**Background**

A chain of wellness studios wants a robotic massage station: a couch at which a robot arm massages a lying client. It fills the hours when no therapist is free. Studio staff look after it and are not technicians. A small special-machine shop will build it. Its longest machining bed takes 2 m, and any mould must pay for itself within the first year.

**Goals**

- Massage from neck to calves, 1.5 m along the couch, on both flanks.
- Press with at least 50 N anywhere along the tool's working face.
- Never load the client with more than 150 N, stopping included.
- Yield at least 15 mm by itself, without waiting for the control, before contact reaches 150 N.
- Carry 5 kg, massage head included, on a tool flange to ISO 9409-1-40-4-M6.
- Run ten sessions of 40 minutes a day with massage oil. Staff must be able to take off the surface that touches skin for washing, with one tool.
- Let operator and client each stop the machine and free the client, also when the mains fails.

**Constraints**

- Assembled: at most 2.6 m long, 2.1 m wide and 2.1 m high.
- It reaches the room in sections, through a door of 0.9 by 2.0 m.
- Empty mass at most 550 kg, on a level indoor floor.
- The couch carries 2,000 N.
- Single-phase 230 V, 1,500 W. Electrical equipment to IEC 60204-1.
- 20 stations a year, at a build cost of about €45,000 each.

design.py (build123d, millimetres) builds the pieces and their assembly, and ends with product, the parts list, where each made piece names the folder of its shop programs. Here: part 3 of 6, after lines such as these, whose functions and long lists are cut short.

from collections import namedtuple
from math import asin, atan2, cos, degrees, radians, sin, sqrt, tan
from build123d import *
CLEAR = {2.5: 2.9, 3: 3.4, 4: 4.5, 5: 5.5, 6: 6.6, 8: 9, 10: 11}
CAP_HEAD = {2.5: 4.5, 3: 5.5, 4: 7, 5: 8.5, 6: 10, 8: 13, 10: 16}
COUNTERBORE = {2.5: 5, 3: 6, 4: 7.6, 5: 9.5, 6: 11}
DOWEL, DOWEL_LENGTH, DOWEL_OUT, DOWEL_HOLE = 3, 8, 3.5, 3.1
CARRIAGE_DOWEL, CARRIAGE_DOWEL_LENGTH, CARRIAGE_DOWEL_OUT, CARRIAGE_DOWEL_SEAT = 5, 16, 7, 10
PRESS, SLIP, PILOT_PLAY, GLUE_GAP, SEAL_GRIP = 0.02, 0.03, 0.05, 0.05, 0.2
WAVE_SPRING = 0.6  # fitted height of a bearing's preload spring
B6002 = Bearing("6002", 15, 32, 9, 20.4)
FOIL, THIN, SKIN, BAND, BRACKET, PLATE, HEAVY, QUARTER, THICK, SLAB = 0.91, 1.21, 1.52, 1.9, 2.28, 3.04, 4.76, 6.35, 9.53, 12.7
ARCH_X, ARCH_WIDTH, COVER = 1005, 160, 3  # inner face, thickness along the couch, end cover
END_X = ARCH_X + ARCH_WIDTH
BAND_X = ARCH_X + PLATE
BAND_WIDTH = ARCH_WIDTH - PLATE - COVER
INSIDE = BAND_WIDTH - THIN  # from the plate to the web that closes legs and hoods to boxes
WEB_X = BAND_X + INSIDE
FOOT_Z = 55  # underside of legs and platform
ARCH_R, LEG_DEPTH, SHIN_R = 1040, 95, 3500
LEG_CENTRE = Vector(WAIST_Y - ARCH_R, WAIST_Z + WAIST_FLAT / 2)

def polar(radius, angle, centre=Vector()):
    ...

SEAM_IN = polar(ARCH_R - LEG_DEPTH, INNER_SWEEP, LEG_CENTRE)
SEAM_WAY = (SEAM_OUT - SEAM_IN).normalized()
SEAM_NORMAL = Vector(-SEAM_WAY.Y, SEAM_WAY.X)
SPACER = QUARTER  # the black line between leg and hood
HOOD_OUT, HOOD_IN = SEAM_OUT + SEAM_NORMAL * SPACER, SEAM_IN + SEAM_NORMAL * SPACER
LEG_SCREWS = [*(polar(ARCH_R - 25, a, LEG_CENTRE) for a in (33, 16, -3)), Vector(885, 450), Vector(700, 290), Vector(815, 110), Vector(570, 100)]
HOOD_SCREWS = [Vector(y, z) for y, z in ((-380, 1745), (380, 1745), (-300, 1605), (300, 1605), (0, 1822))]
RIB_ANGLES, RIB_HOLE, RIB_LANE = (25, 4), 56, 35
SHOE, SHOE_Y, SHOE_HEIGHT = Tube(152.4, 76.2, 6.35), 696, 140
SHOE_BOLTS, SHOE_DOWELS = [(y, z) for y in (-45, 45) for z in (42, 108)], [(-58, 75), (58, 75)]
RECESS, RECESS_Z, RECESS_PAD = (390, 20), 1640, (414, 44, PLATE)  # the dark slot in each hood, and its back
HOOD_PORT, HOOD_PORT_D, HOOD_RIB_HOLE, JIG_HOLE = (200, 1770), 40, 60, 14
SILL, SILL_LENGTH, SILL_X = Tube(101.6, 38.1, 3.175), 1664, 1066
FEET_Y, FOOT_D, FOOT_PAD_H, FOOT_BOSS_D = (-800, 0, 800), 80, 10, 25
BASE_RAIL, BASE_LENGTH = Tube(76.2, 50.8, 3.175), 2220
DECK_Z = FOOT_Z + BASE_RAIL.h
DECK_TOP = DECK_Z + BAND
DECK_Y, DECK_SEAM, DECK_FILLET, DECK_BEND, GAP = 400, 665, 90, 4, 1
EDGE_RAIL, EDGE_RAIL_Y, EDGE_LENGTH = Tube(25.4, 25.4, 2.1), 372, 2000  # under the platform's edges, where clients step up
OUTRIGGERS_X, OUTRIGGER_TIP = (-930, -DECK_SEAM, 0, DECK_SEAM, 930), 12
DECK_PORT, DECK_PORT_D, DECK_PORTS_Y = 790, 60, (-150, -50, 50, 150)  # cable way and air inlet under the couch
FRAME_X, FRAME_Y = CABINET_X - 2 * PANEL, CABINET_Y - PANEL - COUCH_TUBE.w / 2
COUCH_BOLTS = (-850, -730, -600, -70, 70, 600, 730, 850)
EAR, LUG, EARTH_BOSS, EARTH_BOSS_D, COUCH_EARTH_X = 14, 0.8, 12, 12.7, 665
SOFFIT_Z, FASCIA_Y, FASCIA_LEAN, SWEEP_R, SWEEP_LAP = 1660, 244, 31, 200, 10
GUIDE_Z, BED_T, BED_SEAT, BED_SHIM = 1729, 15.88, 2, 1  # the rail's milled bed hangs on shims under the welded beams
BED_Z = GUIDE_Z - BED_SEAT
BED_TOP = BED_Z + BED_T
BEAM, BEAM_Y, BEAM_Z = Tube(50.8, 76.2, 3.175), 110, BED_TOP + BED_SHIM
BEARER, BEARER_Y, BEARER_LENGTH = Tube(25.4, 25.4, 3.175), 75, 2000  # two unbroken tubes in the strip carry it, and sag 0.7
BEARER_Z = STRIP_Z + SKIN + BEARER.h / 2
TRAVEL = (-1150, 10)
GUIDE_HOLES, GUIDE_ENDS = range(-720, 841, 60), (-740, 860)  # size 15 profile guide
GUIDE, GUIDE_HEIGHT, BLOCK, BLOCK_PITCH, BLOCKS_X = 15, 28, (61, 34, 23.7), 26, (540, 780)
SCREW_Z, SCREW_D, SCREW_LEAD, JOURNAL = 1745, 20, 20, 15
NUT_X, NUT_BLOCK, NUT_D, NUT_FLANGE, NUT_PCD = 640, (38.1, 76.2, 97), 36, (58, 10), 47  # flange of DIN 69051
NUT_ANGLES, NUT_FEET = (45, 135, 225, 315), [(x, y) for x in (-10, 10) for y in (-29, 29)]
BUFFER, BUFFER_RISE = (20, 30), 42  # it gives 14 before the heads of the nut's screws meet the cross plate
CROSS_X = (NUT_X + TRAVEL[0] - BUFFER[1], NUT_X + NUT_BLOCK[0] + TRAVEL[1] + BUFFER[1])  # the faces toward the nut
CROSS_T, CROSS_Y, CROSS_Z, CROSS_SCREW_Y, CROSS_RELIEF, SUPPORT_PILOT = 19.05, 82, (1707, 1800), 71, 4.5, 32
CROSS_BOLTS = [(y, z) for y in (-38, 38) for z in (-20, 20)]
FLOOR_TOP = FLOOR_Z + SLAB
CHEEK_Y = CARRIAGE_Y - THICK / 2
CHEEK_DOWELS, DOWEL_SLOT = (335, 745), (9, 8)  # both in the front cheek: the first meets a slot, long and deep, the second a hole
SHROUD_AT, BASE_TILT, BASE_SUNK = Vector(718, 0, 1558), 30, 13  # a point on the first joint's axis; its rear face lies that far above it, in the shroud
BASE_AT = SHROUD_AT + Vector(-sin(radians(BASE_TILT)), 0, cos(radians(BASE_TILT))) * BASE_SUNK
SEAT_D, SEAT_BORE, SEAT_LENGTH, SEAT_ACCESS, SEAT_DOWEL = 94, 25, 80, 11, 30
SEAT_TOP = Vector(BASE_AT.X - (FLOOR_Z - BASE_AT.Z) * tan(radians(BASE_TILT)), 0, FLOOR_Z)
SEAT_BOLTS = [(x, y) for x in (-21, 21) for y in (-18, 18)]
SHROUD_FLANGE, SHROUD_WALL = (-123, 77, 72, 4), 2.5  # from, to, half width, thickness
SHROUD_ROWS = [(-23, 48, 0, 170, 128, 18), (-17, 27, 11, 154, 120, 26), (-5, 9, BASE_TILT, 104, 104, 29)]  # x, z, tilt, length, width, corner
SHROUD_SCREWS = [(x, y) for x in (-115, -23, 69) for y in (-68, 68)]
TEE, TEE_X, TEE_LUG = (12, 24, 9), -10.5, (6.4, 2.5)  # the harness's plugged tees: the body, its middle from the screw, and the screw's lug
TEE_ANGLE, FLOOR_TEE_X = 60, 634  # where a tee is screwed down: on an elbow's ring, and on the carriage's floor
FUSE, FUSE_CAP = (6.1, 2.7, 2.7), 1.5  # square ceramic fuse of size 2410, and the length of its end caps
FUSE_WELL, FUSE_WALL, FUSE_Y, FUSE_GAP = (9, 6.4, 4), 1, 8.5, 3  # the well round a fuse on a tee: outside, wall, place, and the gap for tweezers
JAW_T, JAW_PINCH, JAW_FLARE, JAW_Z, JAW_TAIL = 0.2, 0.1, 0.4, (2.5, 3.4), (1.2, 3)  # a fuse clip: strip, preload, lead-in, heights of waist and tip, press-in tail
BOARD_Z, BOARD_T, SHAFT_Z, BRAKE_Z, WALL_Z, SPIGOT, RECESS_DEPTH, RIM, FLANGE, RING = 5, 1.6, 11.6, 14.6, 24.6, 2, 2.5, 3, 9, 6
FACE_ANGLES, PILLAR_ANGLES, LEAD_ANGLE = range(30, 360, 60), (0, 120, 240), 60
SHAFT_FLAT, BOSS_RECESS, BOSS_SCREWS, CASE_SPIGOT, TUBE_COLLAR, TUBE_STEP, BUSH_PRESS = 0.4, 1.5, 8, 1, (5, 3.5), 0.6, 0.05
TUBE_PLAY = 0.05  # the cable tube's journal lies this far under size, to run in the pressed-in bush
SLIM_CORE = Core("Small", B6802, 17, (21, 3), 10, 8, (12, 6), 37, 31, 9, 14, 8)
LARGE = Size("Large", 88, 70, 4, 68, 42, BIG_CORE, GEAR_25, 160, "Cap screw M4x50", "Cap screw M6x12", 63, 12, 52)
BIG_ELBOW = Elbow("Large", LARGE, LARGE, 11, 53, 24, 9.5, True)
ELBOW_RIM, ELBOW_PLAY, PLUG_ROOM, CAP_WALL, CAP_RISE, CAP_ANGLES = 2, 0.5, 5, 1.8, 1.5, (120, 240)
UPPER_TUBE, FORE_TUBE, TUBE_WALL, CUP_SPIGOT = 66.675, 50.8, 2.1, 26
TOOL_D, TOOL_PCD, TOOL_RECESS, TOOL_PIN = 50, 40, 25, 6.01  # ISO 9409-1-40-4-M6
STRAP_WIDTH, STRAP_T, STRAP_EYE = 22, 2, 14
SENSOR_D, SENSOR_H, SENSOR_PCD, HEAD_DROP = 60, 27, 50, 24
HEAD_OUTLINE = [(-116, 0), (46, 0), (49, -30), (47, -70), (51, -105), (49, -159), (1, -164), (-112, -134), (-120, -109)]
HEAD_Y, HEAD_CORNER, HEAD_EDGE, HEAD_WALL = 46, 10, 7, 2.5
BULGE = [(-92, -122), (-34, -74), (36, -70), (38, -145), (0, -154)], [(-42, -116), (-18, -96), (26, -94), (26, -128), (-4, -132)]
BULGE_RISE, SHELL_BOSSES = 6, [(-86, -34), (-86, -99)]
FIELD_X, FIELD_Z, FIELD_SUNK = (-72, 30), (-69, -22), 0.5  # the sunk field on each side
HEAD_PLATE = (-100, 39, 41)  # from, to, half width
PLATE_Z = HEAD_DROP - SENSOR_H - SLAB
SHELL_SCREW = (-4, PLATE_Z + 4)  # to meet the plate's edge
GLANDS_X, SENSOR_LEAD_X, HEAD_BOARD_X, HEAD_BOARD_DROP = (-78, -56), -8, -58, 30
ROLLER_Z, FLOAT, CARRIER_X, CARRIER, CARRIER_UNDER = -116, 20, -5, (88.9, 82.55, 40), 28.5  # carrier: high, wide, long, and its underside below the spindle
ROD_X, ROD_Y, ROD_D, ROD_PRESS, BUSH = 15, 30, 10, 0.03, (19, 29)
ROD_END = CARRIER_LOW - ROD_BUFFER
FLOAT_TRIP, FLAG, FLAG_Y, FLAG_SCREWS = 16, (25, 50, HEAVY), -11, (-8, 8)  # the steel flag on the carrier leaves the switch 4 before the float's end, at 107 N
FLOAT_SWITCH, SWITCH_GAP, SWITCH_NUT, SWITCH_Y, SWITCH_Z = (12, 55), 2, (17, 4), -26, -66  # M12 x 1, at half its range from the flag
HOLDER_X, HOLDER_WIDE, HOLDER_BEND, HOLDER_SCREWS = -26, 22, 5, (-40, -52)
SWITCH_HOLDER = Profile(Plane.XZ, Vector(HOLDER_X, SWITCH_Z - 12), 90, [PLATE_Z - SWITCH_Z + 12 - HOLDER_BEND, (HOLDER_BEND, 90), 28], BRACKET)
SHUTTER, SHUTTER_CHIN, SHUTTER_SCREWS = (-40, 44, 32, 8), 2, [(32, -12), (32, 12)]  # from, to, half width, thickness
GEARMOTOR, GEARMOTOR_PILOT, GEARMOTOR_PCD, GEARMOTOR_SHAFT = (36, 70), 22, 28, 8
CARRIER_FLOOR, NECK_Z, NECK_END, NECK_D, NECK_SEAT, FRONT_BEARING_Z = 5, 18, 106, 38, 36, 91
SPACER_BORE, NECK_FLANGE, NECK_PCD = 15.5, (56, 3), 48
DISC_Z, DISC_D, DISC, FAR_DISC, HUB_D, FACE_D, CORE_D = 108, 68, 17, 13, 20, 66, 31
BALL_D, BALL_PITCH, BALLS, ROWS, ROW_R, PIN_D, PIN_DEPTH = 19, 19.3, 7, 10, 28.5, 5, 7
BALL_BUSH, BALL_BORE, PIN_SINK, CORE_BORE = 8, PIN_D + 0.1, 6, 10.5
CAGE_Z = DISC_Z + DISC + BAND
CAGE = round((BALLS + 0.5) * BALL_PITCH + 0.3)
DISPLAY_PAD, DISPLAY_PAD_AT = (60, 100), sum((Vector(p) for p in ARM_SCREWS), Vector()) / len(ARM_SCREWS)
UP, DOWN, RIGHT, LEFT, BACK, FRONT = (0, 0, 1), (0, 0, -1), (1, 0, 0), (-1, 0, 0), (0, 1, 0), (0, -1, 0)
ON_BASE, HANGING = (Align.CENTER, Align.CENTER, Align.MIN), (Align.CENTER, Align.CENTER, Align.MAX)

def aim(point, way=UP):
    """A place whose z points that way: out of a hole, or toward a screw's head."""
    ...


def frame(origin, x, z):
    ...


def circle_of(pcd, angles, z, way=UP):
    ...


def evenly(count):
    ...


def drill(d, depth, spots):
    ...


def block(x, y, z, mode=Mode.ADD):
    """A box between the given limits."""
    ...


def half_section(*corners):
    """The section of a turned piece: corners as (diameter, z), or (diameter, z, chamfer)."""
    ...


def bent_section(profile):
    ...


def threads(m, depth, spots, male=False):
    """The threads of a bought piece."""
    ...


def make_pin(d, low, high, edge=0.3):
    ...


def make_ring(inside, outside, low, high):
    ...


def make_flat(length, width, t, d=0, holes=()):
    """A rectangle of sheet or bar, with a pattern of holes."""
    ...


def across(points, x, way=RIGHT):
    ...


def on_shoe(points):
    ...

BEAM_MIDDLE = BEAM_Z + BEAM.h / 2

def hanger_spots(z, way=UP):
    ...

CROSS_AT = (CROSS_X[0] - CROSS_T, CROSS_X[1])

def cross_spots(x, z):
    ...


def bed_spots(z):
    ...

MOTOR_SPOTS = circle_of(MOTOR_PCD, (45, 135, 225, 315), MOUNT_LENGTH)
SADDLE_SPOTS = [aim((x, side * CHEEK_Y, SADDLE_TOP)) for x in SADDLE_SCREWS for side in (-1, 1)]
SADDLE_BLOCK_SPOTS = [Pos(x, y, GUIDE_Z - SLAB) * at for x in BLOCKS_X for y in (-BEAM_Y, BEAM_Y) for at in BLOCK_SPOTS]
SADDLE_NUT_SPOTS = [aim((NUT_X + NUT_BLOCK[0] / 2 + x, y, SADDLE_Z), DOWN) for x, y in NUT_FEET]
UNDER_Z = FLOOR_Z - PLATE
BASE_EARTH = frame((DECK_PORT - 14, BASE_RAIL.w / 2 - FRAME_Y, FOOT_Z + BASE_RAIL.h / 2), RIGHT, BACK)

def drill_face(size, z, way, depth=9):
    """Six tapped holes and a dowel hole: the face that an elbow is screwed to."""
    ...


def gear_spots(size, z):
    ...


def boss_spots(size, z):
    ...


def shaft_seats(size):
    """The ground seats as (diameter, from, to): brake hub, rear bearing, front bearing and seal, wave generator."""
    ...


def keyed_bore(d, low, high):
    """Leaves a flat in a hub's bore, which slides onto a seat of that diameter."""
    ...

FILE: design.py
def make_gear_case(size):
    """It stands round the cup, between the circular spline's pilot and the output bearing."""
    bore, spigot, low, top = size.gear.pilot + SLIP, size.gear.pilot + 2 - SLIP, size.shim_z + FOIL, size.race_z + CASE_SPIGOT
    with BuildPart() as case:
        revolve(half_section((bore, low, 0.3), (size.d, low, 0.2), (size.d, size.race_z, 0.2), (spigot, size.race_z), (spigot, top, 0.3), (bore, top, 0.3)), Axis.Z)
        drill(CLEAR[size.gear.screw], size.race_z - low, gear_spots(size, size.race_z))
    return case.part


def make_flexspline(size):
    gear, z = size.gear, size.boss_z
    floor = z - gear.boss_t
    with BuildPart() as cup:
        revolve(half_section((gear.cup - 1.2, size.teeth_z), (gear.cup, size.teeth_z), (gear.cup, floor + 0.5, 0.4), (gear.boss, floor + 0.5), (gear.boss, z, 0.3), (gear.bore, z),
                             (gear.bore, floor), (gear.cup - 1.2, floor)), Axis.Z)
        drill(CLEAR[gear.boss_screw], gear.boss_t, boss_spots(size, floor))
    return cup.part


def make_wave_generator(size):
    seat, low, high = shaft_seats(size)[-1]
    bore, outside = seat + SLIP, size.gear.cup - 1.3
    with BuildPart() as cam:
        revolve(half_section((bore, low, 0.2), (outside, low), (outside, high, 0.4), (outside - 8, high), (outside - 8, high - 2), (bore + 5, high - 2), (bore + 5, high), (bore, high)), Axis.Z)
        keyed_bore(seat, low + 0.5, high)
    return cam.part


def race(size, play):
    """The V-shaped parting of the crossed roller bearing, from its rear face to its front."""
    d, middle = size.race + play, (size.race_z + size.flange_z) / 2
    return [(d, size.race_z), (d, middle - 1.5), (d + 3, middle), (d, middle + 1.5), (d, size.flange_z)]


def make_output_outer(size):
    gear, spots = size.gear, gear_spots(size, size.flange_z)
    with BuildPart() as ring:
        revolve(half_section(*race(size, 0.1)[::-1], (size.d, size.race_z, 0.2), (size.d, size.flange_z, 0.2)), Axis.Z)
        drill(gear.pilot + 2, CASE_SPIGOT + 0.2, [aim((0, 0, size.race_z), DOWN)])
        drill(CLEAR[gear.screw], size.core.race, spots)
        drill(COUNTERBORE[gear.screw], gear.screw + 0.5, spots)
    return ring.part


def hub_spots(size, z):
    return circle_of(size.hub_pcd, evenly(size.hub_screws), z)


def make_output_inner(size):
    bore, boss = size.core.tube + SLIP, size.gear.boss + SLIP
    with BuildPart() as ring:
        revolve(half_section(*race(size, 0), (bore, size.flange_z, 0.3), (bore, size.boss_z), (boss, size.boss_z), (boss, size.race_z)), Axis.Z)
        drill(size.screw, size.core.race, hub_spots(size, size.flange_z))
        drill(size.gear.boss_screw, size.flange_z - size.boss_z, boss_spots(size, size.boss_z))
    return ring.part


def output_threads(size):
    return threads(size.screw, size.core.race, hub_spots(size, size.flange_z)) + threads(size.gear.boss_screw, size.flange_z - size.boss_z, boss_spots(size, size.boss_z))


def make_flange(size, tool=False):
    """The output flange; on the last joint it is the tool flange of ISO 9409-1-40-4-M6."""
    z, top = size.flange_z, size.length
    outside, recess = (TOOL_D, TOOL_RECESS) if tool else (size.d, size.bore)
    bore = size.core.tube + TUBE_COLLAR[0] + PILOT_PLAY
    with BuildPart() as flange:
        revolve(half_section((bore, z, 0.3), (size.race - 1, z), (size.race - 1, z + 0.5), (outside, z + 0.5, 0.3), (outside, top, 0.3), (recess, top, 0.5),
                             (recess, top - RECESS_DEPTH), (bore, top - RECESS_DEPTH)), Axis.Z)
        drill(CLEAR[size.screw], FLANGE, hub_spots(size, top))
        drill(COUNTERBORE[size.screw], top - size.hub_seat, hub_spots(size, top))
        if tool:
            drill(6, FLANGE, circle_of(TOOL_PCD, range(45, 360, 90), top))
            drill(TOOL_PIN, FLANGE, circle_of(TOOL_PCD, [90], top))
        else:
            drill(size.screw, FLANGE, circle_of(size.pcd, FACE_ANGLES, top))
            drill(DOWEL_HOLE, FLANGE, circle_of(size.pcd, [0], top))
    return flange.part


TUBE_Z = BOARD_Z + BOARD_T + 2.1


def make_cable_tube(size):
    """It is bonded into the output bearing up to its collar, which centres the flange; the encoder ring stops at the step behind its journal."""
    core, step, collar, top = size.core, SHAFT_Z - 0.5, size.core.tube + TUBE_COLLAR[0], size.flange_z + TUBE_COLLAR[1]
    journal, journal_end = core.tube - TUBE_PLAY, SHAFT_Z + core.bush[1] + 1
    with BuildPart() as tube:
        revolve(half_section((core.tube_bore, TUBE_Z, 0.2), (core.tube - TUBE_STEP, TUBE_Z, 0.2), (core.tube - TUBE_STEP, step), (journal, step), (journal, journal_end),
                             (core.tube, journal_end + 1), (core.tube, size.flange_z), (collar, size.flange_z), (collar, top, 0.4), (core.tube_bore, top, 0.8)), Axis.Z)
    return tube.part


def make_brake(core):
    """Coil, springs, armature and end plate; the disc runs in its chamber."""
    bore, disc = core.bearing.bore + 3, core.board_pcd - 4.5
    with BuildPart() as brake:
        revolve(half_section((bore, BRAKE_Z), (core.board, BRAKE_Z, 0.3), (core.board, WALL_Z, 0.3), (bore, WALL_Z), (bore, WALL_Z - 1.4), (disc, WALL_Z - 1.4),
                             (disc, WALL_Z - 3.6), (bore, WALL_Z - 3.6)), Axis.Z)
        drill(CLEAR[2.5], WALL_Z - BRAKE_Z, circle_of(core.board_pcd, PILLAR_ANGLES, WALL_Z))
        drill(3.5, WALL_Z - BRAKE_Z, circle_of(core.board_pcd, [LEAD_ANGLE], WALL_Z))
    return brake.part


def make_brake_disc(core):
    """Its hub slides on up to the rear bearing's inner ring and is bonded; the encoder ring follows it."""
    # The lining floats on the hub's splines; the two are drawn as one
    seat, hub, disc, top = core.bearing.bore - 1, core.bearing.bore + 2, core.board_pcd - 5.5, WALL_Z + 2
    with BuildPart() as rotor:
        revolve(half_section((seat + SLIP, BRAKE_Z - 0.5), (hub, BRAKE_Z - 0.5), (hub, WALL_Z - 3.5), (disc, WALL_Z - 3.5), (disc, WALL_Z - 1.5), (hub, WALL_Z - 1.5), (hub, top),
                             (seat + SLIP, top, 0.2)), Axis.Z)
        keyed_bore(seat, BRAKE_Z - 0.5, top - 0.5)
    return rotor.part


def make_motor_ring(core):
    """The motor encoder's magnet ring, with as many poles as the motor; it reaches over the output encoder's two-pole ring."""
    # Its steel hub lines the magnet's bore 0.8 thick and screens the output sensor; the two are drawn as one
    bore, inside = core.bearing.bore - 1 + GLUE_GAP, core.tube + 8
    with BuildPart() as ring:
        revolve(half_section((inside, TUBE_Z), (inside + 6, TUBE_Z), (inside + 6, BRAKE_Z - 0.5), (bore, BRAKE_Z - 0.5), (bore, SHAFT_Z), (inside + 0.1, SHAFT_Z)), Axis.Z)
    return ring.part


def make_output_ring(core):
    return make_ring(core.tube - TUBE_STEP + SLIP, core.tube + 5, TUBE_Z, SHAFT_Z - 0.5)


def make_drive_board(core):
    with BuildPart() as board:
        add(make_ring(core.board_hole, core.board, 0, BOARD_T))
        drill(2.7, BOARD_T, circle_of(core.board_pcd, PILLAR_ANGLES, BOARD_T))
    return board.part


# ================================================================ elbows and links
def on_face(elbow):
    """The elbow's round face: z points out of it, x toward the dowel."""
    return frame((elbow.reach, 0, 0), UP, RIGHT)


def on_ring(elbow):
    """The underside of the elbow's sunken ring, in the same way."""
    return frame((0, 0, -elbow.sink), LEFT, DOWN)


def tee_seat(elbow):
    """On the ring, between two of its screws; the tee's body hangs over the ring's opening."""
    return Rot(0, 0, TEE_ANGLE) * Pos(elbow.ring.bore / 2 + 2, 0, RING - elbow.sink)


def face_screws(size, at):
    return [at * spot for spot in circle_of(size.pcd, FACE_ANGLES, -RING, DOWN)]


def elbow_section(elbow):
    """The round block that an elbow is cut from."""
    outside, pilot, recess, end, floor = elbow.ring.d + 2 * ELBOW_RIM, elbow.face.bore - PILOT_PLAY, elbow.face.bore - 6, elbow.reach + SPIGOT, elbow.ring.d / 2 - 2
    return half_section((0, -outside / 2 - 1), (outside, -outside / 2 - 1), (outside, elbow.reach, 0.8), (pilot, elbow.reach), (pilot, end, 0.5), (recess, end, 0.5),
                        (recess, elbow.reach - PLUG_ROOM), (elbow.bore, elbow.reach - PLUG_ROOM, 0.5), (elbow.bore, floor), (0, floor))


def make_elbow(elbow):
    """A round block along x with a flat ring let into it; its origin is where the two axes cross."""
    ring, face = elbow.ring, elbow.face
    outside, room, top = ring.d + 2 * ELBOW_RIM, ring.d + 2 * ELBOW_PLAY, RING - elbow.sink
    with BuildPart() as body:
        revolve(Rot(0, 90, 0) * elbow_section(elbow), Axis.X)
        with BuildSketch():
            with Locations((-outside / 2, 0)):
                Rectangle(outside, 2 * outside)
            Circle(outside / 2 + 0.1, mode=Mode.SUBTRACT)
        extrude(amount=outside, both=True, mode=Mode.SUBTRACT)
        for z, way in ((top, UP), (-elbow.sink, DOWN)):
            with BuildSketch(Plane.XY.offset(z)) as hollow:
                Circle(room / 2)
                with Locations((ring.d / 8 - outside / 2, 0)):
                    Rectangle(outside, 2 * outside)
            extrude(hollow.sketch, outside, dir=way, mode=Mode.SUBTRACT)
        with Locations((0, 0, -elbow.sink)):
            Cylinder((ring.bore - PILOT_PLAY) / 2, SPIGOT, align=HANGING)
        chamfer([e for e in body.edges().filter_by(GeomType.CIRCLE) if abs(e.arc_center.Z + elbow.sink + SPIGOT) < 0.01], 0.4)
        drill(ring.bore - 6, RING + SPIGOT, [aim((0, 0, top))])
        drill(CLEAR[ring.screw], RING, face_screws(ring, on_ring(elbow)))
        drill(3, RING, circle_of(ring.pcd, CAP_ANGLES, top) + ([tee_seat(elbow)] if elbow.tee else []))
        drill(DOWEL - PRESS, RING, circle_of(ring.pcd, [180], top))
        spots = face_screws(face, on_face(elbow))
        drill(CLEAR[face.screw], RING, spots)
        drill(elbow.access, elbow.reach - RING, [at * Pos(0, 0, elbow.reach - RING) for at in spots])
        drill(DOWEL - PRESS, DOWEL_LENGTH - DOWEL_OUT + 0.6, [on_face(elbow) * Pos(face.pcd / 2, 0, 0)])
    return body.part


CAP_SEAT = 4.5  # under the heads of the cap's screws


def make_cap(elbow):
    """A half dome that runs on as a vault, up to the elbow's cheeks."""
    ring, top = elbow.ring, RING - elbow.sink

    def dome(radius, low):
        with BuildPart() as solid:
            with BuildSketch(Plane.YZ) as arch:
                with BuildLine():
                    Polyline((0, CAP_RISE + radius), (0, low), (radius, low), (radius, CAP_RISE))
                    RadiusArc((radius, CAP_RISE), (0, CAP_RISE + radius), -radius)
                make_face()
            revolve(arch.sketch, Axis.Z, 180)
            extrude([*arch.sketch.faces(), *arch.sketch.mirror(Plane.XZ).faces()], ring.d, dir=RIGHT)
        return solid.part

    with BuildPart() as hollow:
        Cylinder(ring.d / 2 - CAP_WALL + 0.2, 2 * ring.d)
        block((0, ring.d), (-0.4 * ring.d, 0.4 * ring.d), (-ring.d, ring.d))
        add(dome(ring.d / 2 - CAP_WALL, top - 1), mode=Mode.INTERSECT)
    with BuildPart() as cap:
        add(dome(ring.d / 2, top))
        add(hollow.part, mode=Mode.SUBTRACT)
        with Locations(*circle_of(ring.pcd - 1.4, CAP_ANGLES, top)):
            Cylinder(4.6, ring.d / 2, align=ON_BASE)
        add(dome(ring.d / 2, top), mode=Mode.INTERSECT)
        Cylinder(ring.d / 2 + 0.2, 2 * ring.d, mode=Mode.INTERSECT)
        drill(CAP_HEAD[ring.screw] + 0.1, ring.screw + 0.5, circle_of(ring.pcd, FACE_ANGLES, top, DOWN))
        drill(CLEAR[3], CAP_SEAT, circle_of(ring.pcd, CAP_ANGLES, top, DOWN))
        drill(6, ring.d, circle_of(ring.pcd, CAP_ANGLES, top + CAP_SEAT, DOWN))
    return cap.part


FUSE_SEATS = [Pos(TEE_X, y, TEE[2]) for y in (FUSE_Y, -FUSE_Y)]


def fuse_clip_spots(fuses):
    return [seat * Pos(end * (FUSE[0] - FUSE_CAP) / 2, 0, 0) for seat in FUSE_SEATS[:fuses] for end in (-1, 1)]


def make_tee(fuses):
    """A moulded tee for 48 V and the bus; the plugs in its three keyed sockets are drawn as one with it, simplified.

    A fused socket gets its 48 V through the two contacts in the floor of its well, which take the tails of the fuse's clips.
    """
    with BuildPart() as tee:
        with Locations((TEE_X, 0, 0)):
            Box(*TEE, align=ON_BASE)
        fillet(tee.edges().filter_by(Axis.Z), 1.5)
        with BuildSketch():
            SlotCenterPoint((TEE_X / 2, 0), (0, 0), TEE_LUG[0])
        extrude(amount=TEE_LUG[1])
        drill(CLEAR[3], TEE_LUG[1], [Pos(0, 0, TEE_LUG[1])])
        with Locations(*FUSE_SEATS[:fuses]):
            Box(*FUSE_WELL, align=ON_BASE)
            Box(FUSE_WELL[0] - 2 * FUSE_WALL, FUSE_WELL[1] - 2 * FUSE_WALL, FUSE_WELL[2], align=ON_BASE, mode=Mode.SUBTRACT)
            Box(FUSE_GAP, *FUSE_WELL[1:], align=ON_BASE, mode=Mode.SUBTRACT)
        drill(JAW_TAIL[0] - 2 * PRESS, JAW_TAIL[1] + 0.5, fuse_clip_spots(fuses))
    return tee.part


def make_fuse_clip():
    """Two sprung jaws for one end cap of a 2410 fuse, drawn as they stand without it."""
    half, (waist, tip) = FUSE[1] / 2, JAW_Z
    jaw = [(half + JAW_PINCH, JAW_T), (half - JAW_PINCH, waist), (half + JAW_FLARE, tip)]
    with BuildPart() as clip:
        with BuildSketch(Plane.YZ):
            Polygon((0, 0), (jaw[0][0] + JAW_T, 0), *((y + JAW_T, z) for y, z in jaw), *jaw[::-1], (0, JAW_T), align=None)
            mirror(about=Plane.YZ)
        extrude(amount=FUSE_CAP / 2, both=True)
        add(make_pin(JAW_TAIL[0], -JAW_TAIL[1], JAW_T, JAW_T))
    return clip.part


def make_fuse():
    with BuildPart() as fuse:
        Box(*FUSE, align=ON_BASE)
    return fuse.part


def cup_length(cup):
    return cup.straight + cup.cone


def tube_length(link):
    return link.length - BIG_ELBOW.sink - link.elbow.reach - cup_length(link.root) - cup_length(link.end)


def tube_spots(d, z):
    return [aim((side * d / 2, 0, z), (side, 0, 0)) for side in (-1, 1)]


def make_cup(cup):
    """The end of a link: a face for an elbow at z = 0, a cone, and a spigot for the tube."""
    spigot, shoulder = cup.tube - 2 * TUBE_WALL - 0.15, cup_length(cup)
    inside = min(spigot - 12.5, cup.face.bore - 2)
    with BuildPart() as end:
        revolve(half_section((cup.face.bore, 0, 0.5), (cup.d, 0, 0.3), (cup.d, cup.straight), (cup.tube, shoulder), (spigot, shoulder), (spigot, shoulder + CUP_SPIGOT, 0.8),
                             (inside, shoulder + CUP_SPIGOT, 0.5), (inside, shoulder - 2), (cup.face.bore, cup.straight - 2)), Axis.Z)
        drill_face(cup.face, 0, DOWN, 8.5)
        drill(4, 8, tube_spots(spigot, shoulder + CUP_SPIGOT / 2))
    return end.part


def make_link_tube(link):
    d, length = link.root.tube, tube_length(link)
    with BuildPart() as tube:
        add(make_ring(d - 2 * TUBE_WALL, d, 0, length))
        drill(CLEAR[4], 2 * TUBE_WALL, tube_spots(d, CUP_SPIGOT / 2) + tube_spots(d, length - CUP_SPIGOT / 2))
    return tube.part


def make_strap(d):
    """A hook-and-loop strap round a link, with an eye toward +x for the two outer lines."""
    eye = (d / 2 + STRAP_T + STRAP_EYE / 2 - 1, 0)
    with BuildPart() as strap:
        with BuildSketch():
            Circle(d / 2 + STRAP_T)
            with Locations(eye):
                Circle(STRAP_EYE / 2 + STRAP_T)
                Circle(STRAP_EYE / 2, mode=Mode.SUBTRACT)
            Circle(d / 2, mode=Mode.SUBTRACT)
        extrude(amount=STRAP_WIDTH / 2, both=True)
    return strap.part


ARM_BASE = frame(BASE_AT, FRONT, (sin(radians(BASE_TILT)), 0, -cos(radians(BASE_TILT))))


def seat_section():
    pilot, recess = LARGE.bore - PILOT_PLAY, LARGE.bore - 10
    return half_section((SEAT_BORE, -SEAT_LENGTH), (SEAT_D, -SEAT_LENGTH), (SEAT_D, 0, 1), (pilot, 0), (pilot, SPIGOT, 0.5), (recess, SPIGOT, 0.5), (recess, -16), (SEAT_BORE, -16, 2))


def make_arm_seat():
    """The first joint's seat, in that joint's frame; its slanted top lies under the carriage."""
    top = ARM_BASE.inverse() * Pos(SEAT_TOP)
    with BuildPart() as seat:
        revolve(seat_section(), Axis.Z)
        spots = face_screws(LARGE, Location())
        drill(CLEAR[4], RING, spots)
        drill(SEAT_ACCESS, SEAT_LENGTH, [at * Pos(0, 0, SEAT_LENGTH) for at in spots])
        drill(DOWEL - PRESS, DOWEL_LENGTH - DOWEL_OUT + 0.6, [Pos(LARGE.pcd / 2, 0, 0)])
        split(bisect_by=Plane(top), keep=Keep.BOTTOM)
        drill(8, 16.5, [top * Pos(x, y, 0) for x, y in SEAT_BOLTS])
        drill(CARRIAGE_DOWEL - PRESS, CARRIAGE_DOWEL_SEAT, [top * Pos(0, y, 0) for y in (-SEAT_DOWEL, SEAT_DOWEL)])
    return seat.part


def make_shroud():
    """The faceted wedge round the seat; its origin lies on the first joint's axis."""
    left, right, half, t = SHROUD_FLANGE

    def wedge(inset):
        with BuildPart() as solid:
            for k, (x, z, tilt, length, width, corner) in enumerate(SHROUD_ROWS):
                past = bool(inset) * (0.5, 0, SHROUD_WALL)[k]
                with BuildSketch(Plane(Pos(x, 0, z) * Rot(0, -tilt, 0)).offset(past)) as row:
                    Rectangle(length - 2 * inset * (1, 2.6, 1)[k], width - 2 * inset)
                    chamfer(row.vertices(), corner - 0.6 * inset)
            loft(ruled=True)
        return solid.part

    low = SHROUD_ROWS[0][1]
    with BuildPart() as shroud:
        add(wedge(0))
        with BuildSketch(Plane.XY.offset(low)):
            with Locations(((left + right) / 2, 0)):
                RectangleRounded(right - left, 2 * half + 4, 8)
            with Locations((SHROUD_ROWS[0][0], 0)):
                RectangleRounded(SHROUD_ROWS[0][3] - 16, SHROUD_ROWS[0][4] - 16, 20, mode=Mode.SUBTRACT)
        extrude(amount=UNDER_Z - SHROUD_AT.Z - low)
        add(wedge(SHROUD_WALL + 0.8), mode=Mode.SUBTRACT)
        drill(LARGE.d + 1, SEAT_LENGTH, [Rot(0, -BASE_TILT, 0) * aim((0, 0, 0), DOWN)])
        drill(SEAT_D + 1, 2 * SEAT_LENGTH, [Rot(0, -BASE_TILT, 0) * aim((0, 0, BASE_SUNK - 0.5), DOWN)])
        drill(CLEAR[4], t, [aim((x, y, low), DOWN) for x, y in SHROUD_SCREWS])
    return shroud.part


# ================================================================ head
SENSOR_Z = HEAD_DROP - SENSOR_H
SENSOR_SPOTS = circle_of(SENSOR_PCD, range(0, 360, 90), SENSOR_Z, DOWN)
SENSOR_BOLTS = circle_of(TOOL_PCD, range(45, 360, 90), HEAD_DROP - 9, DOWN)
HEAD_PILLARS = [Pos(HEAD_BOARD_X, 0, 0) * at for at in circle_of(SLIM_CORE.board_pcd, (90, 210, 330), PLATE_Z, DOWN)]
ROD_SPOTS = [aim((ROD_X, side * HEAD_PLATE[2], PLATE_Z + SLAB / 2), (0, side, 0)) for side in (-1, 1)]
ROD_LENGTH = SENSOR_Z - ROD_END
SPINDLE = frame((CARRIER_X, 0, ROLLER_Z), UP, RIGHT)


def make_force_sensor():
    with BuildPart() as sensor:
        revolve(half_section((0, SENSOR_Z), (SENSOR_D, SENSOR_Z, 0.5), (SENSOR_D, HEAD_DROP, 1), (TOOL_RECESS - PILOT_PLAY, HEAD_DROP),
                             (TOOL_RECESS - PILOT_PLAY, HEAD_DROP + SPIGOT, 0.4), (0, HEAD_DROP + SPIGOT)), Axis.Z)
        with Locations(*circle_of(TOOL_PCD, [270], HEAD_DROP)):
            Cylinder((TOOL_PIN - PRESS) / 2, 5, align=ON_BASE)
        drill(CLEAR[6], 9, SENSOR_BOLTS)
        drill(COUNTERBORE[6], SENSOR_H - 9, [at * Pos(0, 0, SENSOR_H - 9) for at in SENSOR_BOLTS])
        drill(4, 10, SENSOR_SPOTS)
    return sensor.part


def make_head_plate():
    left, right, half = HEAD_PLATE
    with BuildPart() as plate:
        with BuildSketch(Plane.XY.offset(PLATE_Z)):
            with Locations(((left + right) / 2, 0)):
                RectangleRounded(right - left, 2 * half, 6)
        extrude(amount=SLAB)
        drill(CLEAR[4], SLAB, [at * Pos(0, 0, SLAB) for at in SENSOR_SPOTS])
        drill(ROD_D - ROD_PRESS, SLAB, [aim((ROD_X, y, PLATE_Z), DOWN) for y in (-ROD_Y, ROD_Y)])
        drill(4, half - ROD_Y, ROD_SPOTS)
        drill(5, SLAB, [aim((ROD_X - 5, 0, PLATE_Z), DOWN)])
        drill(4, SLAB, [aim((x, SWITCH_Y, PLATE_Z), DOWN) for x in HOLDER_SCREWS])
        drill(12, SLAB, [aim((x, 0, PLATE_Z), DOWN) for x in GLANDS_X])
        drill(2.5, SLAB, HEAD_PILLARS)
        drill(8, SLAB, [aim((SENSOR_LEAD_X, 0, PLATE_Z), DOWN)])
        drill(3, 8, [aim((SHELL_SCREW[0], side * half, SHELL_SCREW[1]), (0, side, 0)) for side in (-1, 1)])
    return plate.part


def on_switch(x, way=RIGHT):
    return aim((x, SWITCH_Y, SWITCH_Z), way)


HOLDER_SPOTS = [aim((x, SWITCH_Y, PLATE_Z - BRACKET), DOWN) for x in HOLDER_SCREWS]


def make_switch_holder():
    with BuildPart() as holder:
        extrude(Pos(0, SWITCH_Y, 0) * bent_section(SWITCH_HOLDER), HOLDER_WIDE / 2, both=True)
        drill(CLEAR[4], BRACKET, HOLDER_SPOTS)
        drill(FLOAT_SWITCH[0] + 0.4, BRACKET, [on_switch(HOLDER_X)])
    return holder.part


def make_guide_rod():
    with BuildPart() as rod:
        add(make_pin(ROD_D, 0, ROD_LENGTH, 0.5))
        drill(5, 12, [aim((0, 0, 0), DOWN)])
    return rod.part


def make_connector(high):
    """A round panel connector with its plug and coupling nuts; its M12 thread points down."""
    with BuildPart() as connector:
        revolve(half_section((6, -10), (12, -10, 0.6), (12, 0), (15, 0), (15, 5), (18, 5, 1), (18, 15, 1), (13, 15), (13, high - 13), (16, high - 13, 1), (16, high, 3), (6, high)), Axis.Z)
    return connector.part


SHAFT_SCREW_Z = 12
NECK_SPOTS = circle_of(NECK_PCD, range(45, 360, 90), CARRIER[2])
BUSH_Z = ROD_X - CARRIER_X
SHUTTER_SPOTS = [aim((x, y, CARRIER[2])) for x, y in SHUTTER_SCREWS]
FLAG_X = SWITCH_Z - FLOAT_TRIP - ROLLER_Z + FLAG[0] / 2
FLAG_SPOTS = [aim((FLAG_X, y, 0), DOWN) for y in FLAG_SCREWS]


def make_flag():
    """The switch lets the station run only while it sees this steel; the carrier behind it lies out of its range."""
    return make_flat(*FLAG, CLEAR[4], [(0, y + FLAG_Y) for y in FLAG_SCREWS])


def make_carrier():
    """On the spindle's axis, x pointing up: the gearmotor behind, the neck in front, two ball bushings far apart on each side."""
    high, wide, long = CARRIER
    with BuildPart() as carrier:
        block((-CARRIER_UNDER, high - CARRIER_UNDER), (-wide / 2, wide / 2), (0, long))
        revolve(half_section((0, 0), (GEARMOTOR_PILOT, 0), (GEARMOTOR_PILOT, CARRIER_FLOOR), (NECK_SEAT, CARRIER_FLOOR), (NECK_SEAT, long - 0.5),
                             (NECK_SEAT + 1, long), (0, long)), Axis.Z, mode=Mode.SUBTRACT)
        drill(CLEAR[3], CARRIER_FLOOR, circle_of(GEARMOTOR_PCD, range(45, 360, 90), 0, DOWN))
        drill(3, 8, SHUTTER_SPOTS)
        drill(BUSH[0] + GLUE_GAP, high, [aim((-CARRIER_UNDER, y, BUSH_Z), LEFT) for y in (-ROD_Y, ROD_Y)])
        drill(5.5, CARRIER_UNDER, [aim((-CARRIER_UNDER, 0, SHAFT_SCREW_Z), LEFT)])
        drill(4, 12, NECK_SPOTS + FLAG_SPOTS)
    return carrier.part


def make_shutter():
    """It rides with the neck close behind the shells' slot, and covers this over the float's whole travel; its chin fills the gap under the neck."""
    low, high, half, t = SHUTTER
    with BuildPart() as shutter:
        with BuildSketch(Plane.XY.offset(CARRIER[2])):
            with Locations(((low + high) / 2, 0)):
                RectangleRounded(high - low, 2 * half, 8)
        extrude(amount=t)
        with BuildSketch(Plane.XZ):
            Polygon((low, CARRIER[2] + t), (0, CARRIER[2] + t), (-SHUTTER_CHIN, CARRIER[2] + t + SHUTTER_CHIN), (low + SHUTTER_CHIN, CARRIER[2] + t + SHUTTER_CHIN), align=None)
        extrude(amount=half - 8, both=True)
        # A bevel clears the shells' lower corner while the rod buffers give
        with BuildSketch(Plane.XZ):
            with Locations((low, CARRIER[2] + t)):
                Polygon((0, -SHUTTER_CHIN), (2 * SHUTTER_CHIN, SHUTTER_CHIN), (0, SHUTTER_CHIN), align=None)
        extrude(amount=half, both=True, mode=Mode.SUBTRACT)
        drill(NECK_D + 0.8, t + SHUTTER_CHIN, [aim((0, 0, CARRIER[2]), DOWN)])
        drill(NECK_FLANGE[0] + 1, NECK_FLANGE[1] + 2.6, [aim((0, 0, CARRIER[2]), DOWN)])
        drill(CLEAR[3], t, [at * Pos(0, 0, t) for at in SHUTTER_SPOTS])
        drill(6.4, 3, [at * Pos(0, 0, t) for at in SHUTTER_SPOTS])
    return shutter.part


GEARMOTOR_SPOTS = circle_of(GEARMOTOR_PCD, range(45, 360, 90), 0)


def make_gearmotor():
    d, long = GEARMOTOR
    with BuildPart() as motor:
        revolve(half_section((0, -long), (d, -long, 1), (d, -29), (d - 2, -29), (d - 2, -27), (d, -27), (d, 0, 0.5), (GEARMOTOR_PILOT - PILOT_PLAY, 0),
                             (GEARMOTOR_PILOT - PILOT_PLAY, 2, 0.3), (GEARMOTOR_SHAFT + 0.1, 2), (GEARMOTOR_SHAFT + 0.1, -20), (0, -20)), Axis.Z)
        drill(3, 7, GEARMOTOR_SPOTS)
    return motor.part


def make_gearmotor_shaft():
    with BuildPart() as shaft:
        add(make_pin(GEARMOTOR_SHAFT, -19.9, 19))
        block((-GEARMOTOR_SHAFT, 0.5 - GEARMOTOR_SHAFT / 2), (-4, 4), (5, 19), Mode.SUBTRACT)
    return shaft.part


def make_neck():
    """Its flange is screwed to the carrier; the front bearing floats in it, on a wave spring."""
    seat, land, front, (flange, t) = B6002.seat, B6002.outside - 4, FRONT_BEARING_Z - WAVE_SPRING, NECK_FLANGE
    with BuildPart() as neck:
        revolve(half_section((seat, NECK_Z, 0.3), (NECK_SEAT - SLIP, NECK_Z, 0.4), (NECK_SEAT - SLIP, CARRIER[2]), (flange, CARRIER[2], 0.3), (flange, CARRIER[2] + t, 0.3),
                             (NECK_D, CARRIER[2] + t), (NECK_D, NECK_END, 0.5), (B6002.floating, NECK_END, 0.3), (B6002.floating, front), (land, front),
                             (land, NECK_Z + B6002.width), (seat, NECK_Z + B6002.width)), Axis.Z)
        drill(CLEAR[4], t, [at * Pos(0, 0, t) for at in NECK_SPOTS])
    return neck.part


SPINDLE_END = CAGE_Z + 14
DRIVE_FLATS, FLATS_Z = 12, DISC_Z + DISC - 0.5  # two flats on the spindle's end turn the drive plate, and this the pins


def spindle_section(stock=0):
    seat = B6002.journal + stock
    return half_section((GEARMOTOR_SHAFT + SLIP, 6, 0.3), (19, 6, 0.5), (19, NECK_Z), (seat, NECK_Z), (seat, SPINDLE_END, 0.5), (6, SPINDLE_END), (6, SPINDLE_END - 15),
                        (0, SPINDLE_END - 15), (0, 22), (GEARMOTOR_SHAFT + SLIP, 22))


def make_spindle():
    with BuildPart() as spindle:
        revolve(spindle_section(), Axis.Z)
        drill(4, 9.5, [aim((-9.5, 0, SHAFT_SCREW_Z), LEFT)])
        for side in (-1, 1):
            block((side * DRIVE_FLATS / 2, side * B6002.bore), (-B6002.bore, B6002.bore), (FLATS_Z, SPINDLE_END), Mode.SUBTRACT)
    return spindle.part


ROW_ANGLES = [360 / ROWS * (k + 0.5) for k in range(ROWS)]


def drill_pin_holes(z, way):
    """Reamed for bonding, and countersunk so that the ten pins find them at once."""
    spots = circle_of(2 * ROW_R, ROW_ANGLES, z, way)
    drill(PIN_D + SLIP, PIN_DEPTH + 1, spots)
    with Locations(*spots):
        Cone(PIN_D / 2, PIN_SINK / 2, (PIN_SINK - PIN_D) / 2, align=HANGING, mode=Mode.SUBTRACT)


def make_drive_disc():
    """Its rim is unbroken, and lies 4 below the balls."""
    bore, hub_z, top = B6002.bore + SLIP, FRONT_BEARING_Z + B6002.width, DISC_Z + DISC
    with BuildPart() as disc:
        revolve(half_section((bore, hub_z, 0.3), (HUB_D, hub_z, 0.6), (HUB_D, DISC_Z), (DISC_D, DISC_Z, 3.5), (DISC_D, top, 0.8), (bore, top, 0.3)), Axis.Z)
        drill_pin_holes(top, UP)
    return disc.part


def make_face_plate(flats=B6002.outside):
    """With flats closer than its bore is wide, it is the drive plate."""
    with BuildPart() as plate:
        Cylinder(FACE_D / 2, BAND, align=ON_BASE)
        with BuildSketch():
            Circle((B6002.bore + 0.3) / 2)
            Rectangle(flats + 0.2, FACE_D, mode=Mode.INTERSECT)
        extrude(amount=BAND, mode=Mode.SUBTRACT)
        drill(PIN_D + 0.3, BAND, circle_of(2 * ROW_R, ROW_ANGLES, BAND))
    return plate.part


def make_roller_core():
    """One long screw through it draws the cage and the bearings' inner rings tight on the spindle."""
    pilot, recess, deep = B6002.bore, B6002.bore + SLIP, SPINDLE_END - CAGE_Z + 1
    with BuildPart() as core:
        revolve(half_section((recess, 0, 0.3), (CORE_D, 0, 0.5), (CORE_D, CAGE, 0.5), (pilot, CAGE), (pilot, CAGE + 5, 0.5), (CORE_BORE, CAGE + 5), (CORE_BORE, deep), (recess, deep)), Axis.Z)
    return core.part


def make_far_disc():
    with BuildPart() as disc:
        revolve(half_section((B6002.bore + PILOT_PLAY, 0, 0.3), (DISC_D, 0, 0.8), (DISC_D, FAR_DISC, 5), (COUNTERBORE[6], FAR_DISC), (COUNTERBORE[6], FAR_DISC - 6), (CLEAR[6], FAR_DISC - 6),
                             (CLEAR[6], 4), (B6002.bore + PILOT_PLAY, 4)), Axis.Z)
        drill_pin_holes(0, DOWN)
    return disc.part


def make_ball_bush():
    """The ball's hard core, which runs on the pin and keeps the balls of a row apart."""
    return make_ring(BALL_BORE, BALL_BUSH, 0.01 - BALL_PITCH / 2, BALL_PITCH / 2 - 0.01)


def make_ball():
    with BuildPart() as ball:
        Sphere(BALL_D / 2)
        Cylinder((BALL_BUSH - SEAL_GRIP) / 2, BALL_D, mode=Mode.SUBTRACT)
    return ball.part


def head_body(inset):
    with BuildPart() as body:
        with BuildSketch(Plane.XZ) as side:
            Polygon(*HEAD_OUTLINE[::-1], align=None)
            if inset:
                offset(amount=-inset, kind=Kind.INTERSECTION)
            fillet(side.vertices(), HEAD_CORNER - inset)
        extrude(amount=HEAD_Y - inset, both=True)
        fillet([e for group in (0, -1) for e in body.edges().group_by(Axis.Y)[group]], HEAD_EDGE - inset)
    return body.part

SLOT_BLIND = 8  # the slot runs on under the neck, with a floor that keeps fingers out
SHELL_SEAT = 6  # the length between a boss screw's head and the plane where the halves meet


def make_shell(side):
    """One half of the head's housing; the half at -y takes the screws' heads."""
    out = (0, side, 0)

    def slot(below):
        with BuildSketch(Plane.YZ.offset(HEAD_PLATE[1])) as outline:
            with Locations((0, ROLLER_Z + (FLOAT - below) / 2)):
                SlotCenterToCenter(FLOAT + below, NECK_D + 2, rotation=90)
        return outline.sketch

    with BuildPart() as shell:
        add(head_body(0))
        extrude(slot(SLOT_BLIND), 20, mode=Mode.SUBTRACT)
        add(head_body(HEAD_WALL / 2))
        for outline, y in zip(BULGE, (HEAD_Y - 0.5, HEAD_Y + BULGE_RISE)):
            with BuildSketch(Plane.XZ.offset(-side * y)):
                Polygon(*outline[::-1], align=None)
        loft(ruled=True)
        add(head_body(HEAD_WALL), mode=Mode.SUBTRACT)
        with BuildSketch(Plane.XZ.offset(-side * HEAD_Y)):
            with Locations((sum(FIELD_X) / 2, sum(FIELD_Z) / 2)):
                RectangleRounded(FIELD_X[1] - FIELD_X[0], FIELD_Z[1] - FIELD_Z[0], 1)
        extrude(amount=FIELD_SUNK, both=True, mode=Mode.SUBTRACT)
        with Locations(*(aim((x, 0, z), out) for x, z in SHELL_BOSSES)):
            Cylinder(4.6, HEAD_Y - 1, align=ON_BASE)
        with Locations(aim((SHELL_SCREW[0], side * HEAD_PLATE[2], SHELL_SCREW[1]), out)):
            Cylinder(5, 3, align=ON_BASE)
        split(bisect_by=Plane((0, 0, 0), z_dir=out), keep=Keep.TOP)
        drill(SENSOR_D + 0.6, 2 * HEAD_WALL, [aim((0, 0, 1))])
        drill(15.6, 2 * HEAD_WALL, [aim((x, 0, 1)) for x in GLANDS_X])
        extrude(slot(0), 20, mode=Mode.SUBTRACT)
        screw_at = aim((SHELL_SCREW[0], side * HEAD_Y, SHELL_SCREW[1]), out)
        drill(CLEAR[3], HEAD_Y - HEAD_PLATE[2], [screw_at])
        drill(6.4, 2, [screw_at])
        if side < 0:
            drill(3.3, HEAD_Y, [aim((x, -HEAD_Y, z), out) for x, z in SHELL_BOSSES])
            drill(6.2, HEAD_Y + BULGE_RISE - SHELL_SEAT, [aim((x, -HEAD_Y - BULGE_RISE, z), out) for x, z in SHELL_BOSSES])
        else:
            drill(2.3, 12, [aim((x, 0, z), FRONT) for x, z in SHELL_BOSSES])
    return shell.part


# ================================================================ putting it together
PLACES, BODIES, JOINS, JOINTS, COUPLES, DRIVES, STOPS, SPRINGS, CABLES = {}, {"frame": []}, [], [], [], [], [], [], []


class Bench:
    """A unit that is built as one: it places copies in its own frame, and keeps their joins and their order."""

    def __init__(self, name, at=Location(), body="frame"):
        self.name, self.at, self.body, self.steps = name, at, body, []

    def point(self, p):
        return (self.at * Pos(p)).position

    def way(self, v):
        return self.point(v) - self.at.position

    def aside(self, name, body=None):
        return Bench(f"{self.name} {name}", self.at, body or self.body)

    def lay(self, piece, at=Location(), body=None):
        PLACES.setdefault(piece, []).append(self.at * at)
        copy = f"{piece}-{len(PLACES[piece])}"
        BODIES.setdefault(body or self.body, []).append(copy)
        return copy

    def put(self, copies, way, travel):
        self.steps.append({"put": copies, "from": self.way(way), "travel": travel} if self.steps else {"put": copies})

    def fit(self, piece, at=Location(), way=UP, travel=50, body=None, **joins):
        """Puts one copy, or a list of copies, in from that way; joins name what each is welded, glued or pressed to."""
        copies = [self.lay(piece, place, body) for place in (at if isinstance(at, list) else [at])]
        self.put(copies, way, travel)
        JOINS.extend([copy, other, kind] for kind, others in joins.items() for other in others for copy in copies)
        return copies if isinstance(at, list) else copies[0]

    def screw(self, piece, spots, body=None, sunk=6):
        """Drives screws one by one, each along its own axis, from that far outside its hole."""
        return [self.fit(piece, at, Plane(at).z_dir, float(piece.rpartition("x")[2]) + sunk, body) for at in spots]

    def along(self, *moves):
        """What was put last comes in several straight moves instead, given from its place outward."""
        self.steps[-1] = {"put": self.steps[-1]["put"], "path": [self.way(move) for move in moves]}

    def take(self, unit, way=UP, travel=100):
        self.steps.append({"group": unit.name, "steps": unit.steps})
        self.steps.append({"put": ["@" + unit.name], "from": self.way(way), "travel": travel} if len(self.steps) > 1 else {"put": ["@" + unit.name]})

    def bearing(self, bearing, z, way, inner, outer):
        rings = self.lay(f"Bearing {bearing.name} inner", Pos(0, 0, z), inner), self.lay(f"Bearing {bearing.name} outer", Pos(0, 0, z), outer)
        self.put(list(rings), way, 55)
        return rings


def join(kind, *pairs):
    JOINS.extend([a, b, kind] for a, b in pairs)


HALF_TURN, ALONG_Y, UPRIGHT, ALONG_X = Rot(0, 0, 180), Rot(0, 0, 90), Rot(0, -90, 0), frame((0, 0, 0), BACK, RIGHT)
ENDS = {"right": Location(), "left": HALF_TURN}
SIDES = (1, -1)
SHOE_X = BAND_X + SLAB


def in_arch(side, x, thick):
    """Where a piece drawn in the arch's plane, from x = 0 to thick, lies on that side."""
    return Pos(x, 0, 0) if side > 0 else Pos(x + thick, 0, 0) * HALF_TURN


def on_plate(side, point, angle=0, x=BAND_X):
    """A place on the inside of an arch's plate: z into the arch, x at that angle in its plane."""
    way = polar(1, angle)
    return frame((x, side * point.X, point.Y), (0, side * way.X, way.Y), RIGHT)


def in_seam(side, low, high):
    """Where a plate of the seam lies, between two heights over the top of that side's leg."""
    seam = frame((0, side * SEAM_IN.X, SEAM_IN.Y), (0, side * SEAM_WAY.X, SEAM_WAY.Y), (0, -SEAM_NORMAL.X, -side * SEAM_NORMAL.Y))
    return seam * Pos(0, 0, -high if side > 0 else low)


def close_box(unit, piece, at, screws, edges):
    """Welds on a web, with the nuts for the cover's screws pressed in from behind."""
    web = unit.aside("web")
    sheet = web.fit(piece, at)
    web.fit("Web nut", across(screws, WEB_X, LEFT), LEFT, 10, press=[sheet])
    unit.take(web, RIGHT, 20)
    join("weld", *((sheet, edge) for edge in edges))


def earth(unit, at, lugs=None):
    """Ring lugs on a serrated washer, under a screw of their own."""
    lugs, out = lugs or [at * Pos(0, 0, LUG)], Plane(at).z_dir
    unit.fit("Earth lock washer", at, out, 10)
    for lug in lugs:
        unit.fit("Earth lug", lug, out, 10)
    unit.screw("Earth screw M4x10", [at * Pos(0, 0, LUG * (1 + len(lugs)))])


def build_base(station):
    base = Bench("base")
    sill_z = FOOT_Z - SILL.h / 2
    rails = base.fit("Base rail", [Pos(0, side * FRAME_Y, FOOT_Z + BASE_RAIL.h / 2) for side in SIDES])
    base.fit("Base tie", [Pos(x, 0, FOOT_Z + BASE_RAIL.h / 2) * ALONG_Y for x in (-DECK_SEAM, 0, DECK_SEAM)], UP, 60, weld=rails)
    for rail, side in zip(rails, SIDES):
        out = (0, side, 0)
        gussets = base.fit("Outrigger", [frame((x, side * (FRAME_Y + BASE_RAIL.w / 2), FOOT_Z), out, (side, 0, 0)) for x in OUTRIGGERS_X], out, 20, weld=[rail])
        base.fit("Edge rail", Pos(0, side * EDGE_RAIL_Y, DECK_Z - EDGE_RAIL.h / 2), UP, 40, weld=gussets)
    for end in ENDS.values():
        sill = base.fit("Sill", end * Pos(SILL_X, 0, sill_z) * ALONG_Y, DOWN, 20, weld=rails)
        base.fit("Foot boss", [end * Pos(SILL_X, y, FOOT_Z - SILL.h) for y in FEET_Y], DOWN, 30, weld=[sill])
        base.fit("Shoe", [end * Pos(SHOE_X, side * SHOE_Y, FOOT_Z) * Rot(0, 0, -90) for side in SIDES], UP, 20, weld=[sill])
    base.fit("Earth boss", BASE_EARTH, BACK, 20, weld=[rails[1]])
    earth(base, BASE_EARTH * Pos(0, 0, EARTH_BOSS))
    for rail, side in zip(rails, SIDES):
        base.fit("Flush rivet nut", [Pos(x, side * FRAME_Y, DECK_Z) for x in COUCH_BOLTS], UP, 20, crimp=[rail])
    base.fit("Levelling foot", [end * Pos(SILL_X, y, 0) for end in ENDS.values() for y in FEET_Y], DOWN, 40)
    station.take(base)


def build_leg(station, end, side):
    """The front left leg carries the touch screen and the stop button, the rear left one the display."""
    console, display = end == "left" and side > 0, end == "left" and side < 0
    leg = Bench(f"{end} leg {SIDES.index(side) + 1}", ENDS[end])
    plate = leg.fit("Display leg plate" if display else "Console leg plate" if console else "Leg plate", in_arch(side, ARCH_X, PLATE))
    pad = leg.fit("Foot pad", in_arch(side, BAND_X, SLAB), RIGHT, 20, weld=[plate])
    if display:
        leg.fit("Display pad", on_plate(side, DISPLAY_PAD_AT), RIGHT, 20, weld=[plate])
    outer = leg.fit("Console band" if console else "Outer band", in_arch(side, BAND_X, BAND_WIDTH), RIGHT, 170, weld=[plate, pad])
    leg.fit("Leg rib", [on_plate(side, polar(ARCH_R - LEG_DEPTH / 2, a, LEG_CENTRE), a) * frame((0, -BAND / 2, INSIDE / 2), RIGHT, BACK) for a in RIB_ANGLES],
            RIGHT, 170, weld=[plate, outer])
    inner = leg.fit("Inner band", in_arch(side, BAND_X, BAND_WIDTH), RIGHT, 170, weld=[plate, pad])
    flange = leg.fit("Leg flange", in_seam(side, -THICK, 0), RIGHT, 170, weld=[plate, outer, inner])
    close_box(leg, "Leg web", in_arch(side, WEB_X, THIN), [(side * p.X, p.Y) for p in LEG_SCREWS], [outer, inner, flange])
    leg.fit("Frame dowel", across([(side * y, z) for y, z in on_shoe(SHOE_DOWELS)], BAND_X), RIGHT, 170, press=[pad])
    leg.fit("Seam spacer", in_seam(side, 0, SPACER), UP, 20, glue=[flange])
    station.take(leg)
    station.along(leg.way((-9, 0, 0)), (0, 0, 160))
    station.screw("Cap screw M10x18", [ENDS[end] * at for at in across([(side * y, z) for y, z in on_shoe(SHOE_BOLTS)], SHOE_X + SHOE.wall)])
    return plate


def build_decks(station):
    station.fit("Middle deck", Location(), UP, 70)
    for name, end in ENDS.items():
        deck = Bench(f"{name} deck", end)
        top = deck.fit("End deck")
        deck.fit("Skirt", [Pos(0, 0, FOOT_Z + BASE_RAIL.h / 2) * Rot(turn, 0, 0) for turn in (0, 180)], DOWN, 20, weld=[top])
        deck.fit("End skirt", Pos(END_X - BAND, 0, FOOT_Z + BASE_RAIL.h / 2) * ALONG_X, DOWN, 20, weld=[top])
        deck.fit("Deck grommet", [Pos(DECK_PORT, side * DECK_PORTS_Y[-1], DECK_TOP) for side in SIDES if name == "left" or side < 0], UP, 10, snap=[top])
        station.take(deck, UP, 70)


def on_beam(side, x):
    """A place at the end of that side's beam: z along it, x outward."""
    return frame((x, side * BEAM_Y, BEAM_MIDDLE), (0, side, 0), RIGHT)


def build_hood(end):
    hood = Bench(f"{end} hood", ENDS[end])
    plate = hood.fit("Hood plate", Pos(ARCH_X, 0, 0))
    hood.fit("Beam pad", [on_beam(side, BAND_X) for side in SIDES], RIGHT, 20, weld=[plate])
    hood.fit("Recess pad", Pos(BAND_X, 0, RECESS_Z) * ALONG_X, RIGHT, 20, weld=[plate])
    soffit = hood.fit("Hood soffit", Pos(BAND_X + BAND_WIDTH / 2, 0, HOOD_IN.Y), RIGHT, 170, weld=[plate])
    ribs = hood.fit("Hood rib", [Pos(0, side * BEAM_Y, 0) for side in SIDES], RIGHT, 170, weld=[plate, soffit])
    flanges = hood.fit("Hood flange", [in_seam(side, SPACER, SPACER + THICK) for side in SIDES], RIGHT, 170, weld=[plate, soffit])
    roof_sheet = hood.fit("Hood roof", Location(), UP, 30, weld=[plate, *flanges])
    for sweep_name, turn in (("Sweep", 0), ("Mirrored sweep", 180)):
        sweep = hood.fit(sweep_name, Location(), DOWN, 200, weld=[roof_sheet, plate])
        hood.fit("Hood floor", Pos(0, 0, SOFFIT_Z - SKIN / 2) * Rot(turn, 0, 0), DOWN, 5, weld=[sweep, plate])
    close_box(hood, "Hood web", Pos(WEB_X, 0, 0), HOOD_SCREWS, [soffit, roof_sheet, *ribs, *flanges])
    if end == "left":
        hood.fit("Hood grommet", across([(side * HOOD_PORT[0], HOOD_PORT[1]) for side in SIDES], ARCH_X, LEFT), LEFT, 20, snap=[plate])
    return hood


def build_rail():
    """Guides, ball screw, motor and saddle are lined up on the bed, on the bench; the saddle is the top of the carriage."""
    rail = Bench("rail")
    rail.fit("Rail bed")
    for side in SIDES:
        at = Pos(0, side * BEAM_Y, GUIDE_Z)
        blocks = {x: rail.lay("Guide block", at * Pos(x, 0, 0), "carriage") for x in BLOCKS_X}
        rail.put([rail.lay("Guide", at), *blocks.values()], DOWN, 20)
        for x in GUIDE_HOLES:
            rail.screw("Cap screw M4x20", [at * aim((x, 0, 5.5 - GUIDE), DOWN)])
            if x in blocks:  # the block that stands over this screw is slid away for it
                rail.steps[-1]["aside"] = {blocks[x]: (-BLOCK[0], 0, 0)}
    faces = [frame((CROSS_X[0], 0, SCREW_Z), BACK, RIGHT), frame((CROSS_X[1], 0, SCREW_Z), FRONT, LEFT)]
    drive, nut_at, buffers = Bench("ball screw"), Pos(NUT_X, 0, SCREW_Z) * ALONG_X, []
    screw, nut = drive.lay("Ball screw", faces[0], "rail screw"), drive.lay("Ball nut", nut_at, "carriage")
    drive.put([screw, nut], UP, 0)
    holder = drive.fit("Nut block", nut_at, LEFT, 1300, "carriage")
    drive.screw("Cap screw M6x20", [nut_at * at for at in circle_of(NUT_PCD, NUT_ANGLES, NUT_BLOCK[0] + NUT_FLANGE[1])], "carriage")
    for face, x, name in zip(faces, CROSS_AT, ("Fixed support", "Floating support")):
        outer = face * Pos(0, 0, -CROSS_T) * Rot(0, 180, 0)
        cross = drive.aside(name.lower())
        cross.fit("Cross plate", Pos(x, 0, SCREW_Z))
        buffers.append(cross.fit("Rail buffer", face * Pos(0, BUFFER_RISE, 0), Plane(face).z_dir, 15))
        sleeve = cross.lay(name + " ring", outer, "rail screw")
        cross.put([cross.lay(name, outer), sleeve], Plane(outer).z_dir, 10)
        cross.screw("Cap screw M6x25", [outer * aim((u, v, 12)) for u, v in CROSS_BOLTS])
        drive.take(cross, Plane(outer).z_dir, 110)
        join("press", (sleeve, screw))
    mount = faces[0] * Pos(0, 0, -CROSS_T) * Rot(0, 180, 0)
    drive.fit("Screw lock nut", mount, LEFT, 75, "rail screw")
    coupling = drive.fit("Coupling", mount, LEFT, 70, "rail screw", clamp=[screw])
    motor, shaft = drive.lay("Rail motor", mount), drive.lay("Rail motor shaft", mount, "rail screw")
    drive.put([motor, shaft], LEFT, 45)
    join("clamp", (coupling, shaft))
    drive.screw("Cap screw M5x16", [mount * at * Pos(0, 0, 7) for at in MOTOR_SPOTS])
    rail.take(drive, UP, 60)
    rail.screw("Cap screw M8x70", [spot for x in CROSS_AT for spot in cross_spots(x, CROSS_Z[1])])
    saddle = Bench("saddle", body="carriage")
    saddle.fit("Saddle")
    _, front = saddle.fit("Cheek", [Pos(0, side * CHEEK_Y, 0) for side in SIDES], DOWN, 20)  # set parallel on a spacing gauge while their screws are tightened
    saddle.fit("Carriage dowel", [Pos(x, -CHEEK_Y, FLOOR_TOP - CARRIAGE_DOWEL_OUT) for x in CHEEK_DOWELS], DOWN, 20, press=[front])
    saddle.screw("Cap screw M5x22", SADDLE_SPOTS)
    rail.take(saddle, DOWN, 20)
    rail.screw("Cap screw M4x18", SADDLE_BLOCK_SPOTS, "carriage")
    rail.screw("Cap screw M6x25", SADDLE_NUT_SPOTS, "carriage")
    rail.fit("Bearer hanger", hanger_spots(BED_Z, DOWN), DOWN, 10)
    rail.fit("Strip bearer", [Pos(0, side * BEARER_Y, BEARER_Z) for side in SIDES], DOWN, 70)
    rail.screw("Cap screw M6x60", hanger_spots(BEARER_Z + BEARER.h / 2 - BEARER.wall, DOWN), sunk=BEARER.h)
    rail.fit("Bed shim", bed_spots(BED_TOP), UP, 10)  # each is peeled to its gap, so that the beams do not bend the bed
    JOINTS.append({"name": "rail", "type": "slide", "on": "frame", "moves": "carriage", "at": (NUT_X, 0, SCREW_Z), "axis": RIGHT, "range": TRAVEL})
    JOINTS.append({"name": "rail screw", "type": "hinge", "on": "frame", "moves": "rail screw", "at": (CROSS_X[0], 0, SCREW_Z), "axis": RIGHT})
    COUPLES.append({"follows": "rail screw", "drive": "rail", "ratio": -360 / SCREW_LEAD, "between": [screw, nut], "unit": True})
    DRIVES.append({"joint": "rail", "by": [motor, shaft], "rated": 350, "peak": 1000, "speed": 500, "brake": True})
    STOPS.extend({"joint": "rail", "at": at, "between": [holder, buffer]} for at, buffer in zip(TRAVEL, buffers))
    return rail
